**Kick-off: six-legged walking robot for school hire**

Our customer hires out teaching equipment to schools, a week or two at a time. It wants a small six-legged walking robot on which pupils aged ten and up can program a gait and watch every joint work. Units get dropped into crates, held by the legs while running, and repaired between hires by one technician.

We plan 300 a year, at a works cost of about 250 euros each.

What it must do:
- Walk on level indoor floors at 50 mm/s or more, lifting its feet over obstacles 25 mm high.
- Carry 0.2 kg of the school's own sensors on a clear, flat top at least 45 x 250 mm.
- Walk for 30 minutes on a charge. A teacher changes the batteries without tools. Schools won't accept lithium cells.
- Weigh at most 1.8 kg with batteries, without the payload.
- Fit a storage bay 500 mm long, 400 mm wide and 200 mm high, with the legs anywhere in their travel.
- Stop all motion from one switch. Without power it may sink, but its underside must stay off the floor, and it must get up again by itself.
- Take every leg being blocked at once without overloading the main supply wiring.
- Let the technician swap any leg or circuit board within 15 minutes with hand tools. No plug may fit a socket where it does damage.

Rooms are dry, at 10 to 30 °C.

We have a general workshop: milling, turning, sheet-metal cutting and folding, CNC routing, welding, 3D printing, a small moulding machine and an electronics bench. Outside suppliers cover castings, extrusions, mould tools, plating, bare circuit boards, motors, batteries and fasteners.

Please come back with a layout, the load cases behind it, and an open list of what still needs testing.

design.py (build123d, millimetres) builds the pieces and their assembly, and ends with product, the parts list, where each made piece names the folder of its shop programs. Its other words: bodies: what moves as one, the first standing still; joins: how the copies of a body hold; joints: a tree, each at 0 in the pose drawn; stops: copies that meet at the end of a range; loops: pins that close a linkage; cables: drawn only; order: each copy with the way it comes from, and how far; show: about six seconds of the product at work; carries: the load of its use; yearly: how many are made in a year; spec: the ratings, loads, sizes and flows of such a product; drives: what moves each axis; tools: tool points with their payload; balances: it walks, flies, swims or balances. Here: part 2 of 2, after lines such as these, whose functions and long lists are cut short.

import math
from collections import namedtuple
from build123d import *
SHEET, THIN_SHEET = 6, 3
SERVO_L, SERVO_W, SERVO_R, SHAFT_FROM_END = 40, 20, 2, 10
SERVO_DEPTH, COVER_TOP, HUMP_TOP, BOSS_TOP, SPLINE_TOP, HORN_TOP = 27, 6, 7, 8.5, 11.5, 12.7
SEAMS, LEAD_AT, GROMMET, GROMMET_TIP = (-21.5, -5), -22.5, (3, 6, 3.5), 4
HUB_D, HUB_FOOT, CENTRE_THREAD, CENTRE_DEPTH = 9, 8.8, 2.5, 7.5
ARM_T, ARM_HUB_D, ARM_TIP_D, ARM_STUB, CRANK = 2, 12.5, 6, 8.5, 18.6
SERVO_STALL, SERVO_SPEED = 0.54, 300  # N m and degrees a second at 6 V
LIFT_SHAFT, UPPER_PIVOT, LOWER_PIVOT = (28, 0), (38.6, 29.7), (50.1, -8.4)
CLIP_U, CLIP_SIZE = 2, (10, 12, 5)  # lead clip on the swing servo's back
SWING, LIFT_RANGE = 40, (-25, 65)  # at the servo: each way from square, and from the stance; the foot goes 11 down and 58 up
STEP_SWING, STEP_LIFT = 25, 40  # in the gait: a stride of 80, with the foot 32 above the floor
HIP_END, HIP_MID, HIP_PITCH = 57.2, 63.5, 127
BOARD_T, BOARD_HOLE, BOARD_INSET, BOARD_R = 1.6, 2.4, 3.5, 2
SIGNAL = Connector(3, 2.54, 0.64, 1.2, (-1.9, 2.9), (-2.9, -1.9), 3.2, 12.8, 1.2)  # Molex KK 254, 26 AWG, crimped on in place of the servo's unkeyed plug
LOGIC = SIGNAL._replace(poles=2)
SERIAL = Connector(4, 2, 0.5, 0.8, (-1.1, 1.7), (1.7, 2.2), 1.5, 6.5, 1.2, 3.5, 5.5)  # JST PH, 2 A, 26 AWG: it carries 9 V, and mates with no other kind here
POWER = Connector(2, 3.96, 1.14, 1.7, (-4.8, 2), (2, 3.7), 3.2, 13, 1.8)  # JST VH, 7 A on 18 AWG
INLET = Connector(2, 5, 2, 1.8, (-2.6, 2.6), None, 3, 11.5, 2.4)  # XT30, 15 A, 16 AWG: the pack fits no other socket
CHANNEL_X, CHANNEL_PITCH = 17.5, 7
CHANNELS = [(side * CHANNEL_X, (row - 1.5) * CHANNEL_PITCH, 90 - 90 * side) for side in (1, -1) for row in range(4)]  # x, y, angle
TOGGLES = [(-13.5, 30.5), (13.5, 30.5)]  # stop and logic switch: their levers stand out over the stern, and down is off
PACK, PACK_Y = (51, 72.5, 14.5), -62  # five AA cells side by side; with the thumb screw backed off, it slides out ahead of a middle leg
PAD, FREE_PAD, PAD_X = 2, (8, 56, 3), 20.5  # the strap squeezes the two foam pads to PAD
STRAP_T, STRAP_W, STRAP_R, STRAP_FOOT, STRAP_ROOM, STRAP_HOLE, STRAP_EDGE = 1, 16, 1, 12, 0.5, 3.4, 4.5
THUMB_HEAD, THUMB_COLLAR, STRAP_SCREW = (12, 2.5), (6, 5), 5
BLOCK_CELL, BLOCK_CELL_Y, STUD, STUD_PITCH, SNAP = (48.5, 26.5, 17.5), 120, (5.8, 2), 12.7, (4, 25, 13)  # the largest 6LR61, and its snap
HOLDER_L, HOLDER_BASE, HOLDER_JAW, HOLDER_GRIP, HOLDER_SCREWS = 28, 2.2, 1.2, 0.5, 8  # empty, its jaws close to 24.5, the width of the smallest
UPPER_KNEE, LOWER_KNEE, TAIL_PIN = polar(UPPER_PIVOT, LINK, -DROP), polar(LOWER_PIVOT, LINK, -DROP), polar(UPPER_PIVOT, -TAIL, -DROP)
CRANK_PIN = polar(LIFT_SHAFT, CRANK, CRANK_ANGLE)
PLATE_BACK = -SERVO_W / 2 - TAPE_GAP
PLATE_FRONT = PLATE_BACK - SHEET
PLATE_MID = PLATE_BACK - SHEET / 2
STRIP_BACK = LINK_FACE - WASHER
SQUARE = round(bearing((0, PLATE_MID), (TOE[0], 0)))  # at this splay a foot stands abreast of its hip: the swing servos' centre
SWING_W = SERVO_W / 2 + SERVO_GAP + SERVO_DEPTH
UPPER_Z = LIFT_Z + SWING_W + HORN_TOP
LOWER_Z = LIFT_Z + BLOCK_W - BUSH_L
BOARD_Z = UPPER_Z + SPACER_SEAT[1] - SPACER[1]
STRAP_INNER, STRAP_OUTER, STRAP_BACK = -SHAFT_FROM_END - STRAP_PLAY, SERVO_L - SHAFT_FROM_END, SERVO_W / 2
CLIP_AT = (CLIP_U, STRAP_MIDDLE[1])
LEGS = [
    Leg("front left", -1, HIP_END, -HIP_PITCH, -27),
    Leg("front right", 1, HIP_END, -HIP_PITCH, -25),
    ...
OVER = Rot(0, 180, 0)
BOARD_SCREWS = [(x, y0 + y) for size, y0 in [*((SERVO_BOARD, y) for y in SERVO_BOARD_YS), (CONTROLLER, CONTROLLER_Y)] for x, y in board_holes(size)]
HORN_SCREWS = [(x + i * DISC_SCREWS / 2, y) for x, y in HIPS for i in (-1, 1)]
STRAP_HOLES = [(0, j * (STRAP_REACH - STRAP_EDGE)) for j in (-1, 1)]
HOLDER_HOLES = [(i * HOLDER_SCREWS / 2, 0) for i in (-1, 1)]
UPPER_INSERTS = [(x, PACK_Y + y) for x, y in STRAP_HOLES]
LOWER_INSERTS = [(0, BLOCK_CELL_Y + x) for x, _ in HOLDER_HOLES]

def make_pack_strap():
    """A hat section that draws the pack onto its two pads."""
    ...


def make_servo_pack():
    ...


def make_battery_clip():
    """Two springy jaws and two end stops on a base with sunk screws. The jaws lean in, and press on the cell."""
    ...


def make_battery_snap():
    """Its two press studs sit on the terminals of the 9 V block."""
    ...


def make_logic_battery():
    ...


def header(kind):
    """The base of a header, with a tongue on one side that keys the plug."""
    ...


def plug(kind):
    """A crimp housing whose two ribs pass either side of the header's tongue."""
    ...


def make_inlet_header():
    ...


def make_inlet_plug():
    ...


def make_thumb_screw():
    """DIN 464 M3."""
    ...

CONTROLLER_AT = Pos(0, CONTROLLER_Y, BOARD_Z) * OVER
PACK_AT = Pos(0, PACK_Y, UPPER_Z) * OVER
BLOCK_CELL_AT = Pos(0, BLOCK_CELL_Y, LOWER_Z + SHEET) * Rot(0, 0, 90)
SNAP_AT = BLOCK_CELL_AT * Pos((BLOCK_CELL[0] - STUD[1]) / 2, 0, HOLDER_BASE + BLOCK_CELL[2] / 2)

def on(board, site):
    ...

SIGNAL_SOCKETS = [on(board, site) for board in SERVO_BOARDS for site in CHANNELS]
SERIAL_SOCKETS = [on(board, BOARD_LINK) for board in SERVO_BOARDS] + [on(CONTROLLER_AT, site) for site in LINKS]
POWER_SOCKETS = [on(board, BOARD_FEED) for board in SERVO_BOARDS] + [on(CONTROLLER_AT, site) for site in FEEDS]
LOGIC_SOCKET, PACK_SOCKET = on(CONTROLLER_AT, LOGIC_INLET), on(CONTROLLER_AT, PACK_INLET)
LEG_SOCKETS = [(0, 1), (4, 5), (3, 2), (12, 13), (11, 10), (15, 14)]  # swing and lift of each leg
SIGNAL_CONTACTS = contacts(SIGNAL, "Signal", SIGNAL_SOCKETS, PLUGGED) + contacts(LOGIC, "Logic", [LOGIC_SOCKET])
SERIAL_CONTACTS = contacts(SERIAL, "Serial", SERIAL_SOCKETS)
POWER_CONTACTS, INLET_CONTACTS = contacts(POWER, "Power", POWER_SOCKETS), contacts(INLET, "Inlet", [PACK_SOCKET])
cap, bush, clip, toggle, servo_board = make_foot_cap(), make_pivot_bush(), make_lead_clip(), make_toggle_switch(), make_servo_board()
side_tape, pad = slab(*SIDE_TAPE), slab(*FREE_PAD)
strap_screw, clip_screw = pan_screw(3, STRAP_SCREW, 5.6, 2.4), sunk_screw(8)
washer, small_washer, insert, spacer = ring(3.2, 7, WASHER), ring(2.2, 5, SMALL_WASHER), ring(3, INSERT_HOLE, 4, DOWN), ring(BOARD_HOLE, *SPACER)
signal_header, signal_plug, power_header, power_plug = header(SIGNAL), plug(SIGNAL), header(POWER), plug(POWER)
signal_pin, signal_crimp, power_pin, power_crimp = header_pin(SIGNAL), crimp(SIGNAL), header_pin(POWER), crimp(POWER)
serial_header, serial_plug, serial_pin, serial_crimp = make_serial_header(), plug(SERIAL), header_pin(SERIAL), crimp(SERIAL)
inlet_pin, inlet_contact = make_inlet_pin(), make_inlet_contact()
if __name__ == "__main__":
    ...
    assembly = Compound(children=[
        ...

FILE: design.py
        *[at * power_header for at in POWER_SOCKETS],  # Power header
        *[at * power_plug for at in POWER_SOCKETS],  # Power plug
        PACK_SOCKET * make_inlet_header(),  # Inlet header-1
        PACK_SOCKET * make_inlet_plug(),  # Inlet plug-1
        LOGIC_SOCKET * header(LOGIC),  # Logic header-1
        LOGIC_SOCKET * plug(LOGIC),  # Logic plug-1
        *[contact.place * signal_pin for contact in SIGNAL_CONTACTS],  # Signal pin
        *[contact.place * signal_crimp for contact in SIGNAL_CONTACTS if contact.plug],  # Signal crimp
        *[contact.place * serial_pin for contact in SERIAL_CONTACTS],  # Serial pin
        *[contact.place * serial_crimp for contact in SERIAL_CONTACTS],  # Serial crimp
        *[contact.place * power_pin for contact in POWER_CONTACTS],  # Power pin
        *[contact.place * power_crimp for contact in POWER_CONTACTS],  # Power crimp
        *[contact.place * inlet_pin for contact in INLET_CONTACTS],  # Inlet pin
        *[contact.place * inlet_contact for contact in INLET_CONTACTS],  # Inlet contact
        *[on(CONTROLLER_AT, (*at, 0)) * toggle for at in TOGGLES],  # Toggle switch
        *[PACK_AT * Pos(side * PAD_X, 0) * pad for side in (-1, 1)],  # Pack pad
        PACK_AT * Pos(0, 0, PAD) * make_servo_pack(),  # Servo pack-1
        PACK_AT * make_pack_strap(),  # Pack strap-1
        PACK_AT * Pos(*STRAP_HOLES[0], STRAP_T) * make_thumb_screw(),  # Thumb screw-1
        PACK_AT * Pos(*STRAP_HOLES[1], STRAP_T) * strap_screw,  # Strap screw-1
        *[Pos(x, y, z) * OVER * insert for z, holes in ((UPPER_Z, UPPER_INSERTS), (LOWER_Z, LOWER_INSERTS)) for x, y in holes],  # Deck insert
        BLOCK_CELL_AT * make_battery_clip(),  # Battery clip-1
        *[BLOCK_CELL_AT * Pos(x, y, HOLDER_BASE) * clip_screw for x, y in HOLDER_HOLES],  # Clip screw
        BLOCK_CELL_AT * Pos(0, 0, HOLDER_BASE) * make_logic_battery(),  # Logic battery-1
        SNAP_AT * make_battery_snap(),  # Battery snap-1
    ])


# ================================================================ the product
YELLOW, BLACK, WHITE, ZINC = "#f6bd48 plastic", "black plastic", "white plastic", "zinc steel"


def made(folder, material="PVC", finish=YELLOW):
    return {"folder": folder, "material": material, "finish": finish}


def bought(name, finish, material, grams, **more):
    return {"bought": name, "finish": finish, "material": material, "grams": grams, **more}


def tapped(d, pitch, start, end):
    return [{"male": False, "d": d, "pitch": pitch, "from": start, "to": end}]


SERVO = f"standard hobby servo 40 x 20 mm, 4.8 to 6 V, {SERVO_STALL} N m, 0.20 s per 60 degrees, 1 A at stall"
SERVO_CASE = bought(SERVO, BLACK, "ABS", 43)
SERVO_OUTPUT = bought(SERVO, WHITE, "PA6", 2, threads=tapped(CENTRE_THREAD, 0.45, [0, 0, SPLINE_TOP], [0, 0, SPLINE_TOP - CENTRE_DEPTH]))
PIECES = {
    "Upper deck": made("upper_deck"),
    "Lower deck": made("lower_deck"),
    "Carrier plate": made("carrier_plate"),
    "Left carrier plate": made("left_carrier_plate"),
    "Stop block": made("stop_block"),
    "Pivot block": made("pivot_block"),
    "Lever link": made("lever_link"),
    "Link": made("link"),
    "Push strip": made("push_strip"),
    "Shin": made("shin"),
    "Servo strap": made("servo_strap", "aluminium 5052-H32", "black paint"),
    "Left servo strap": made("left_servo_strap", "aluminium 5052-H32", "black paint"),
    "Pack strap": made("pack_strap", "aluminium 5052-H32", "aluminium"),
    "Servo board": made("servo_board", "FR4", "green plastic"),
    "Controller board": made("controller_board", "FR4", "green plastic"),
    "Swing servo": SERVO_CASE,
    "Swing servo output": SERVO_OUTPUT,
    "Lift servo": SERVO_CASE,
    "Lift servo output": SERVO_OUTPUT,
    "Swing horn": bought("round servo horn 21 mm, 25 teeth", BLACK, "PA6", 1),
    "Lift horn": bought("servo arm, 25 teeth", WHITE, "PA6", 0.7, threads=tapped(2, 0.4, [CRANK, 0, HORN_TOP], [CRANK, 0, HORN_TOP - ARM_T])),
    "Foot cap": bought("soft vinyl end cap 8 x 12", "black rubber", "rubber", 0.6),
    "Side tape": bought("double-sided foam servo tape 2 mm", "black foam", "foam", 0.2),
    "Lead clip": bought("self-adhesive nylon cable clip", BLACK, "PA6", 0.2),
    "Pivot bush": bought("nylon flanged bush 3.1 x 5 x 6.5", WHITE, "PA6", 0.15),
    "Spacer": bought("nylon spacer 2.4 x 5 x 4", WHITE, "PA6", 0.07),
    "Pivot insert": {"bought": "INSERT M3x4"},
    "Carrier insert": {"bought": "INSERT M3x4"},
    "Deck insert": {"bought": "INSERT M3x4"},
    "Pivot screw": {"bought": "ISO7045 M3x25", "finish": ZINC},
    "Flange screw": {"bought": "ISO7045 M2.5x14", "finish": ZINC},
    "Hip screw": {"bought": "ISO7045 M3x12", "finish": ZINC},  # it turns with the leg, and has a locking patch on its thread
    "Tail screw": {"bought": "ISO10642 M3x16", "finish": ZINC},
    "Crank screw": {"bought": "ISO7045 M2x8", "finish": ZINC},
    "Centre screw": {"bought": "ISO7045 M2.5x8", "finish": "blackened steel"},
    "Horn screw": {"bought": "TAPPING 2.2x6.5"},
    "Board screw": {"bought": "TAPPING 2.2x9.5"},
    "Carrier screw": {"bought": "ISO7045 M3x5", "finish": "blackened steel"},
    "Strap screw": {"bought": "ISO7045 M3x5"},
    "Thumb screw": bought("knurled nylon thumb screw DIN 464 M3 x 5", BLACK, "PA6", 0.5, threads=[{"male": True, "d": 3, "pitch": 0.5, "from": [0, 0, 0], "to": [0, 0, -STRAP_SCREW]}]),
    "Clip screw": {"bought": "ISO10642 M3x8"},
    "Pivot nut": {"bought": "ISO10511 M3"},
    "Tail nut": {"bought": "ISO10511 M3"},
    "Crank nut": {"bought": "ISO4032 M2"},  # jammed against the horn, whose nylon thread locks the screw
    "Flange nut": {"bought": "ISO10511 M2.5"},
    "Flange washer": {"bought": "ISO7089 M2.5"},
    "Pivot washer": {"bought": "NYLON M3"},
    "Tail washer": {"bought": "NYLON M3"},
    "Crank washer": {"bought": "NYLON M2"},
    "Signal header": bought("Molex KK 254 polarised header, 3 pins, 3 A", WHITE, "PA6", 0.2),
    "Signal plug": bought("Molex KK 254 keyed plug, 3 pins, 3 A", BLACK, "PA6", 0.25),
    "Serial header": bought("JST PH shrouded header, 4 pins, 2 A", WHITE, "PA6", 0.2),
    "Serial plug": bought("JST PH plug, 4 pins, 2 A", WHITE, "PA6", 0.1),
    "Power header": bought("JST VH header, 2 pins, 10 A", WHITE, "PA6", 0.25),
    "Power plug": bought("JST VH plug, 2 pins, 10 A", WHITE, "PA6", 0.5),
    "Inlet header": bought("XT30 board connector, 2 pins, 15 A", YELLOW, "PA6", 0.3),
    "Inlet plug": bought("XT30 plug, 2 pins, 15 A", YELLOW, "PA6", 0.4),
    "Logic header": bought("Molex KK 254 polarised header, 2 pins, 3 A", WHITE, "PA6", 0.12),
    "Logic plug": bought("Molex KK 254 keyed plug, 2 pins, 3 A", BLACK, "PA6", 0.15),
    "Signal pin": bought("square contact pin 0.64 mm, 3 A", "brass", "brass C260", 0.04),
    "Signal crimp": bought("crimp socket contact for 26 AWG, 3 A", "brass", "phosphor bronze", 0.07),
    "Serial pin": bought("square contact pin 0.5 mm, 2 A", "brass", "brass C260", 0.02),
    "Serial crimp": bought("JST PH crimp socket contact for 26 AWG, 2 A", "brass", "phosphor bronze", 0.03),
    "Power pin": bought("square contact pin 1.14 mm, 10 A", "brass", "brass C260", 0.13),
    "Power crimp": bought("crimp socket contact for 18 AWG, 7 A", "brass", "phosphor bronze", 0.15),
    "Inlet pin": bought("XT30 contact pin 2 mm, 15 A", "brass", "brass C360", 0.25),
    "Inlet contact": bought("XT30 socket contact with solder cup for 16 AWG, 15 A", "brass", "brass C360", 0.35),
    "Toggle switch": bought("miniature toggle switch, right-angled with board bracket, SPDT, 5 A 28 V", "nickel", "brass C260", 4),
    "Servo pack": bought("NiMH battery pack 6 V 2000 mAh, five AA cells", "dark grey plastic", "steel DC01", 135),
    "Logic battery": bought("alkaline battery 9 V 550 mAh, 6LR61", BLACK, "steel DC01", 45),
    "Battery snap": bought("snap connector for a 9 V block", BLACK, "PVC", 1.5),
    "Pack pad": bought("self-adhesive foam pad 3 mm", "black foam", "foam", 0.15),
    "Battery clip": bought("spring clip with end stops for a 9 V block", BLACK, "PA6", 5, flexible=True),
}

ABOVE, BELOW, BEHIND = [0, 0, 1], [0, 0, -1], [0, 1, 0]
HANDED = ("Carrier plate", "Servo strap")


def copies(name, count):
    return [f"{name}-{k + 1}" for k in range(count)]


def of_leg(n):
    """Names the copies that leg n has of a piece: one, or those picked from its share."""
    def its(name, share=1, picks=None):
        if name in HANDED:
            return [f"{name if LEGS[n].side > 0 else 'Left ' + name.lower()}-{n // 2 + 1}"]
        return [f"{name}-{n * share + k + 1}" for k in (range(share) if picks is None else picks)]

    return its


def put(names, way, travel=30):
    return {"put": names, "from": way, "travel": travel}


def leg_bodies(n, leg):
    its = of_leg(n)

    def pivots(*picks):
        return its("Pivot screw", 4, picks) + its("Pivot nut", 4, picks) + its("Pivot washer", 8, [k + layer for k in picks for layer in (0, 4)])

    single = ("Carrier plate", "Stop block", "Pivot block", "Pivot insert", "Pivot bush", "Hip screw", "Swing servo", "Lift servo", "Side tape",
              "Servo strap", "Carrier insert", "Carrier screw", "Flange washer", "Lead clip")
    return {
        f"{leg.name} carrier": [its(name)[0] for name in single] + its("Flange screw", 3) + its("Flange nut", 3),
        f"{leg.name} horn": its("Lift horn") + its("Lift servo output") + its("Centre screw", 2, [1]) + its("Crank screw") + its("Crank washer") + its("Crank nut"),
        f"{leg.name} strip": its("Push strip"),
        f"{leg.name} upper link": its("Lever link") + its("Link", 3, [0]) + pivots(0, 1) + its("Tail screw") + its("Tail washer") + its("Tail nut"),
        f"{leg.name} lower link": its("Link", 3, [1, 2]) + pivots(2, 3),
        f"{leg.name} shin": its("Shin") + its("Foot cap"),
    }


def leg_joins(n):
    # Both blocks are cemented into their seats. The tape is a bed for the swing servo, whose strap takes the leg's load
    its = of_leg(n)
    pairs = [("Pivot block", "Carrier plate", "glue"), ("Stop block", "Carrier plate", "glue"), ("Pivot insert", "Pivot block", "press"), ("Carrier insert", "Carrier plate", "press"),
             ("Foot cap", "Shin", "press"), ("Side tape", "Carrier plate", "glue"), ("Side tape", "Swing servo", "glue"), ("Lead clip", "Swing servo", "glue")]
    return [[*its(one), *its(other), how] for one, other, how in pairs]


def pin(leg, at, v):
    return {"at": leg.spot(at, v), "axis": leg.way(0, -leg.side, 0)}


def leg_joints(leg):
    def hinge(name, on, moves, at, v):
        return {"name": f"{leg.name} {name}", "type": "hinge", "on": f"{leg.name} {on}", "moves": f"{leg.name} {moves}", **pin(leg, at, v)}

    return [
        {"name": f"{leg.name} swing", "type": "hinge", "on": "frame", "moves": f"{leg.name} carrier", "at": leg.spot((0, SWING_W + COVER_TOP), 0), "axis": [0, 0, leg.side],
         "range": [SQUARE + way * SWING - leg.splay for way in (-1, 1)]},
        {**hinge("lift", "carrier", "horn", LIFT_SHAFT, PLATE_FRONT), "range": LIFT_RANGE},
        hinge("crank pin", "horn", "strip", CRANK_PIN, STRIP_BACK - THIN_SHEET / 2),
        hinge("upper pivot", "carrier", "upper link", UPPER_PIVOT, PLATE_MID),
        hinge("lower pivot", "carrier", "lower link", LOWER_PIVOT, PLATE_MID),
        hinge("knee", "upper link", "shin", UPPER_KNEE, PLATE_MID),
    ]


def leg_stops(n, leg):
    its = of_leg(n)
    return [{"joint": f"{leg.name} lift", "at": end, "between": its("Link", 3, [k]) + its("Stop block")} for k, end in enumerate(LIFT_RANGE)]


def leg_loops(leg):
    return [
        {"between": [f"{leg.name} strip", f"{leg.name} upper link"], **pin(leg, TAIL_PIN, STRIP_BACK - THIN_SHEET / 2)},
        {"between": [f"{leg.name} shin", f"{leg.name} lower link"], **pin(leg, LOWER_KNEE, PLATE_MID)},
    ]


def leg_drives(n, leg):
    """Rated is 70 % of the servo's stall torque."""
    its = of_leg(n)
    rating = {"rated": round(0.7 * SERVO_STALL, 2), "peak": SERVO_STALL, "speed": SERVO_SPEED, "brake": False}
    return [{"joint": f"{leg.name} {axis.lower()}", "by": its(f"{axis} servo") + its(f"{axis} servo output"), **rating} for axis in ("Swing", "Lift")]


def leg_steps(n, leg):
    """A leg is built aside. Each washer goes onto its screw, and the front links come with their screws, which guide all that follows."""
    its, front, rear = of_leg(n), leg.way(0, -1, 0), leg.way(0, 1, 0)

    def pinned(*picks):
        # The nylon washers are of the kind that grips its screw
        return [put(its("Pivot screw", 4, picks), front), put(its("Pivot washer", 8, [k + 4 for k in picks]), rear)]

    groups = {
        "crank": [{"put": its("Push strip")}, put(its("Crank screw"), front), put(its("Crank washer"), rear), put(its("Lift horn"), rear), put(its("Crank nut"), rear)],
        "lever": [{"put": its("Lever link")}, put(its("Tail screw"), rear), put(its("Tail washer"), front), *pinned(0, 1)],
        "front link": [{"put": its("Link", 3, [2])}, *pinned(2, 3)],
        "strapped servo": [{"put": its("Servo strap")}, put(its("Swing servo") + its("Swing servo output"), front)],
        "leg": [
            {"put": its("Carrier plate")}, put(its("Carrier insert"), rear),
            put(its("Lift servo") + its("Lift servo output"), rear, 40),
            put(its("Flange screw", 3), front), put(its("Flange washer"), rear, 40), put(its("Flange nut", 3, [2]), rear, 40),
            put(its("Stop block"), rear, 40), put(its("Pivot block"), BELOW), put(its("Pivot insert"), BELOW),
            put([f"@{leg.name} lever"], front), put([f"@{leg.name} front link"], front),
            put(its("Shin"), rear), put(its("Pivot washer", 8, range(4)), rear, 40), put(its("Link", 3, [0, 1]), rear, 40), put(its("Pivot nut", 4), rear, 40),
            put([f"@{leg.name} crank"], front), put(its("Tail nut"), front), put(its("Centre screw", 2, [1]), front), put(its("Foot cap"), BELOW),
            put(its("Side tape"), rear), put([f"@{leg.name} strapped servo"], rear, 40),
            put(its("Flange nut", 3, [0, 1]) + its("Carrier screw"), rear, 40), put(its("Lead clip"), rear),
        ],
    }
    return [{"group": f"{leg.name} {name}", "steps": steps} for name, steps in groups.items()]


HEADERS, SERIAL_HEADERS, POWER_HEADERS = (copies(f"{name} header", len(sockets)) for name, sockets in (("Signal", SIGNAL_SOCKETS), ("Serial", SERIAL_SOCKETS), ("Power", POWER_SOCKETS)))
BOARD_HEADERS = {
    "Servo board-1": [*HEADERS[:len(CHANNELS)], SERIAL_HEADERS[0], POWER_HEADERS[0]],
    "Servo board-2": [*HEADERS[len(CHANNELS):], SERIAL_HEADERS[1], POWER_HEADERS[1]],
    "Controller board-1": [*SERIAL_HEADERS[2:], *POWER_HEADERS[2:], "Inlet header-1", "Logic header-1"],
}
PINS, CRIMPS, MATED = {}, {}, []  # pins by header, crimps by plug, and which crimp sits on which pin
for male, female, poles in (("Signal pin", "Signal crimp", SIGNAL_CONTACTS), ("Serial pin", "Serial crimp", SERIAL_CONTACTS), ("Power pin", "Power crimp", POWER_CONTACTS), ("Inlet pin", "Inlet contact", INLET_CONTACTS)):
    crimps = iter(copies(female, len(poles)))
    for name, contact in zip(copies(male, len(poles)), poles):
        PINS.setdefault(contact.header, []).append(name)
        if contact.plug:
            MATED.append((next(crimps), name))
            CRIMPS.setdefault(contact.plug, []).append(MATED[-1][0])
TOGGLE_SWITCHES = copies("Toggle switch", len(TOGGLES))
INSERTS, PADS = copies("Deck insert", 4), copies("Pack pad", 2)
PACK_WAY = [[(PACK[0] + STRAP_W) / 2 + 2, 0, 0], [0, -10, 0], [120, 0, 0]]  # out of its strap, then between the front and the middle leg

ORDER = [
    *(step for n, leg in enumerate(LEGS) for step in leg_steps(n, leg)),
    *({"group": shell, "steps": [{"put": [shell]}, put(metal, BELOW)]} for shell, metal in {**PINS, **CRIMPS}.items()),
    *({"group": board, "steps": [{"put": [board]}, *(put([f"@{name}"], BELOW) for name in headers), *([put(TOGGLE_SWITCHES, BELOW)] if "Controller" in board else [])]}
      for board, headers in BOARD_HEADERS.items()),
    {"group": "lower deck", "steps": [{"put": ["Lower deck-1"]}, put(INSERTS[2:], BELOW), put(["Battery clip-1"], ABOVE), put(copies("Clip screw", 2), ABOVE)]},
    {"group": "logic battery", "steps": [{"put": ["Logic battery-1"]}, put(["Battery snap-1"], BEHIND)]},
    {"put": ["Upper deck-1"]}, put(INSERTS[:2], BELOW),
    put(copies("Swing horn", 6), BELOW), put(copies("Horn screw", len(HORN_SCREWS)), BELOW),
    put(copies("Spacer", len(BOARD_SCREWS)), BELOW), put([f"@{board}" for board in BOARD_HEADERS], BELOW, 40), put(copies("Board screw", len(BOARD_SCREWS)), BELOW, 40),
    put(PADS, BELOW), put(["Pack strap-1"], BELOW), put(["Strap screw-1", "Thumb screw-1"], BELOW),
    *(put([f"@{leg.name} leg"], BELOW, 40) for leg in LEGS),
    put(copies("Centre screw", 12)[::2], ABOVE),
    put([f"@{name}" for name in CRIMPS], BELOW),
    # The lower deck is also the service cover: with its six screws out, each board and each leg comes off by itself
    put(["@lower deck"], BELOW, 120), put(copies("Pivot bush", 6), BELOW), put(copies("Hip screw", 6), BELOW),
    # Both batteries go into the finished robot
    {"put": ["Servo pack-1"], "path": PACK_WAY},
    {"put": ["@logic battery"], "path": [[0, 0, BLOCK_CELL[2] + 3], [0, 80, 0]]},
]


SERVO_WIRES, POWER_WIRES = ("white plastic", "red plastic", "black plastic"), ("black plastic", "red plastic")
SERIAL_WIRES = (*SERVO_WIRES, "black plastic")
WIRE, POWER_WIRE = SIGNAL.wire, POWER.wire
PLUG_Z = BOARD_Z - BOARD_T - SIGNAL.base - SIGNAL.plug
SERIAL_LEAD = SERIAL._replace(plug=SIGNAL.base + SIGNAL.plug - SERIAL.base)  # from its short plugs a serial lead runs straight down past the taller ones
COILS, COIL_LOW = {-HIP_PITCH: (40, -101), 0: (38, 22), HIP_PITCH: (35, 103)}, 15.5
X, Y, Z = Vector(1, 0, 0), Vector(0, 1, 0), Vector(0, 0, 1)


def lead(colours, d, stations):
    """Wires side by side through stations (body, point, direction, step from one wire to the next)."""
    middle = (len(colours) - 1) / 2
    return [{"d": d, "finish": colour, "through": [[body, point + step * (k - middle), way.normalized()] for body, point, way, step in stations]} for k, colour in enumerate(colours)]


def at_plug(socket, kind, way):
    """The mouth of a plug and the ends of its crimps, in the order in which a lead that runs that way meets them."""
    heights = (kind.plug, kind.crimp) if way.Z > 0 else (kind.crimp, kind.plug)
    return [("frame", (socket * Pos(0, 0, kind.base + height)).position, way, socket.x_axis.direction * kind.pitch) for height in heights]


def to_board(leg, socket, low):
    """From a hip through one turn of spare lead, which gives the swing its slack, then along under the spine to the plug."""
    side, z, goal, flat = leg.side, PLUG_Z - low, socket.position, X * leg.side * WIRE
    along = Y if leg.y <= 0 else -Y
    coil_x, coil_y = COILS[leg.y]
    radius, centre = COIL_LOW - low, Vector(side * coil_x, coil_y, PLUG_Z - COIL_LOW)
    quarters = [(Z, along), (along, -Z), (-Z, -along), (-along, Z), (Z, along)]
    run = [(centre + out * radius - flat * k, way, flat) for k, (out, way) in enumerate(quarters)]
    if leg.y < 0:  # close under the pack
        run += [(Vector(side * CHANNEL_X, PACK_Y + y, z + 7), Y, flat) for y in (-PACK[1] / 4, PACK[1] / 2)]
    elif leg.y == 0 and goal.Y < coil_y + 10:  # round and back to the first board
        run.append((Vector(side * (CHANNEL_X + 8), coil_y + 20, z), X * -side, Y * WIRE))
        along, flat = -Y, -flat
    run.append((Vector(goal.X, goal.Y, z) - along * 7, along, flat))
    return [("frame", *station) for station in run] + at_plug(socket, SIGNAL, Z)


def servo_leads(leg, sockets):
    """The swing lead leaves beside the hip axis; the lift lead loops behind the leg and through the clip to join it."""
    def station(u, v, w, way, step):
        return f"{leg.name} carrier", leg.spot((u, w), v), leg.way(*way), leg.way(*step) * WIRE

    exit_u, clip_v = SHAFT_FROM_END + GROMMET[0], SERVO_W / 2 + CLIP_SIZE[2] / 2
    inward, down, back = (-1, 0, 0), (0, 0, -1), (0, 1, 0)
    bow = (32, 25, 11) if leg.y < 0 else (35, 24, 9)
    swing = [station(-exit_u, 0, SWING_W + LEAD_AT, inward, back)]
    lift = [station(LIFT_SHAFT[0] + exit_u, PLATE_BACK - LEAD_AT, 0, (1, 0, 0), down), station(46.5, 18, 3, (0, 1, 0.4), down), station(*bow, (-1, 0, 0.3), down),
            station(CLIP_AT[0] + CLIP_SIZE[0] / 2, clip_v, CLIP_AT[1], inward, down), station(STRAP_INNER + STRAP_R, clip_v, CLIP_AT[1], inward, down)]
    return [wire for start, k, low in zip((swing, lift), sockets, (7, 10)) for wire in lead(SERVO_WIRES, WIRE, start + to_board(leg, SIGNAL_SOCKETS[k], low))]


def jumper(start, end, colours, d, low):
    """Between two ends that point down: a bow that hangs under the other leads."""
    (_, first, _, across), last = start[-1], end[0][1]
    along = Vector(last.X - first.X, last.Y - first.Y, 0)
    shares = (0.5,) if along.length < 30 else (12 / along.length, 1 - 12 / along.length)
    bow = [("frame", Vector(first.X, first.Y, PLUG_Z - low) + along * share, along, across.normalized() * d) for share in shares]
    return lead(colours, d, [*start, *bow, *end])


PACK_END = Vector(PACK[0] / 2 - INLET.wire, PACK_Y + PACK[1] / 2, UPPER_Z - PAD - PACK[2] / 2)
PACK_LEAD = [("frame", PACK_END + step, way, X * -INLET.wire) for step, way in ((Vector(0, 0, 0), Y), (Vector(0, 12, -12), -Z))]
SNAP_END = (SNAP_AT * Pos(SNAP[0] / 2, SNAP[1] / 2)).position
SNAP_LEAD = [("frame", SNAP_END, -X, Y * WIRE), ("frame", SNAP_END + Vector(-14, -6, 10), Z, Y * WIRE)]
# Servo rail: NiMH pack, 6 V, 2 to 3 A walking and 12 A with all servos stalled, by 16 AWG to the XT30 inlet (15 A) of the controller board.
#   There it splits in two of 6 A, each through a 7.5 A fuse, a power MOSFET and an 18 AWG pair (7 A) to one servo board.
#   On the servo boards each channel has a current sensor and a switch, which cuts off a servo that stays near stall, 1 A, or above it.
#   The servo switch is the stop: it carries only the MOSFETs' gates, and open, or broken, it cuts all twelve drives.
#   A jack at the controller's right edge charges the pack in place, at 1 A at most, through a resettable fuse.
# Logic rail: 9 V block, 35 mA, through a 100 mA resettable fuse, the logic switch and a diode to the controller's 5 V regulator,
#   and by the four-wire serial leads to those of the servo boards. A socket at the controller's left edge takes programs, trims, commands and sensors.
# Servo board 1: channels 1 and 2 front left, 4 and 3 middle left, 5 and 6 front right. Servo board 2: 4 and 3 rear left, 5 and 6 middle right,
#   8 and 7 rear right; swing first, then lift. Each servo's own driver and potentiometer hang on its three-wire lead.
#   There are no brakes: without power the body sinks onto the stop blocks, 21 above the floor, and rises from there.
CABLES = [
    *(wire for leg, sockets in zip(LEGS, LEG_SOCKETS) for wire in servo_leads(leg, sockets)),
    *(wire for k, low in ((0, 19), (1, 13)) for wire in jumper(at_plug(SERIAL_SOCKETS[k + 2], SERIAL_LEAD, -Z), at_plug(SERIAL_SOCKETS[k], SERIAL_LEAD, Z), SERIAL_WIRES, WIRE, low)),
    *(wire for k, low in ((0, 16), (1, 7)) for wire in jumper(at_plug(POWER_SOCKETS[k + 2], POWER, -Z), at_plug(POWER_SOCKETS[k], POWER, Z), POWER_WIRES, POWER_WIRE, low)),
    *jumper(PACK_LEAD, at_plug(PACK_SOCKET, INLET, Z), POWER_WIRES, INLET.wire, 15),
    *lead(POWER_WIRES[::-1], WIRE, [*SNAP_LEAD, *at_plug(LOGIC_SOCKET, LOGIC, Z)]),
]


def stride(up, swings, seconds):
    """One phase of the tripod gait: which tripod is in the air, and how far back from square each stands; one that isn't named stays as splayed."""
    move = {}
    for leg, tripod in zip(LEGS, "ABBAAB"):
        move[f"{leg.name} lift"] = STEP_LIFT if tripod == up else 0
        move[f"{leg.name} swing"] = SQUARE + swings[tripod] - leg.splay if tripod in swings else 0
    return {"move": move, "seconds": seconds}


# Each tripod is first squared up in the air, so that its three feet then sweep together
A_AHEAD, B_AHEAD = {"A": -STEP_SWING, "B": STEP_SWING}, {"A": STEP_SWING, "B": -STEP_SWING}
START = [stride("A", {}, 0.25), stride("A", {"A": 0}, 0.3), stride("", {"A": 0}, 0.25), stride("B", {"A": 0}, 0.25), stride("B", B_AHEAD, 0.4), stride("", B_AHEAD, 0.25)]
GAIT = [stride("A", B_AHEAD, 0.25), stride("A", A_AHEAD, 0.5), stride("", A_AHEAD, 0.25), stride("B", A_AHEAD, 0.25), stride("B", B_AHEAD, 0.5), stride("", B_AHEAD, 0.25)]

product = {
    "name": "Hexapod walker with twelve servos",
    "yearly": 300,
    "pieces": PIECES,
    "bodies": {"frame": ["Upper deck-1"], **{name: parts for n, leg in enumerate(LEGS) for name, parts in leg_bodies(n, leg).items()}},
    "joins": [
        *(join for n in range(len(LEGS)) for join in leg_joins(n)),
        *([name, board, "solder"] for board, headers in BOARD_HEADERS.items() for base in headers for name in PINS[base]),
        *([name, "Controller board-1", "solder"] for name in TOGGLE_SWITCHES),
        *([name, shell, "press"] for shell, metal in {**PINS, **CRIMPS}.items() for name in metal),
        *([*pair, "press"] for pair in MATED),  # the contacts are sprung, and a hand unplugs them
        # All inserts, those of the legs too, are knurled and set hot
        *([insert, deck, "press"] for insert, deck in zip(INSERTS, 2 * ["Upper deck-1"] + 2 * ["Lower deck-1"])),
        *([name, "Upper deck-1", "glue"] for name in PADS),
        ["Servo pack-1", "Pack strap-1", "rests"],  # it is also clamped: the strap's screws squeeze it onto the pads with about 20 N
        ["Battery clip-1", "Logic battery-1", "clamp"],
        ["Battery snap-1", "Logic battery-1", "press"],  # its studs are sprung
    ],
    "joints": [joint for leg in LEGS for joint in leg_joints(leg)],
    "stops": [stop for n, leg in enumerate(LEGS) for stop in leg_stops(n, leg)],
    "loops": [loop for leg in LEGS for loop in leg_loops(leg)],
    "drives": [drive for n, leg in enumerate(LEGS) for drive in leg_drives(n, leg)],
    "tools": [{"on": "Upper deck-1", "at": [0, 0, UPPER_Z + SHEET], "payload_kg": 0.2}],
    "balances": True,
    "cables": CABLES,
    "order": ORDER,
    "show": [*START, *GAIT, *GAIT],
    "carries": [{"on": ["Upper deck-1"], "newtons": 2}],
    "spec": {
        "grams": 1400,
        "volts": 6,
        "loads": [{"joint": f"middle right {axis}", "newton_metres": SERVO_STALL} for axis in ("swing", "lift")],
    },
}
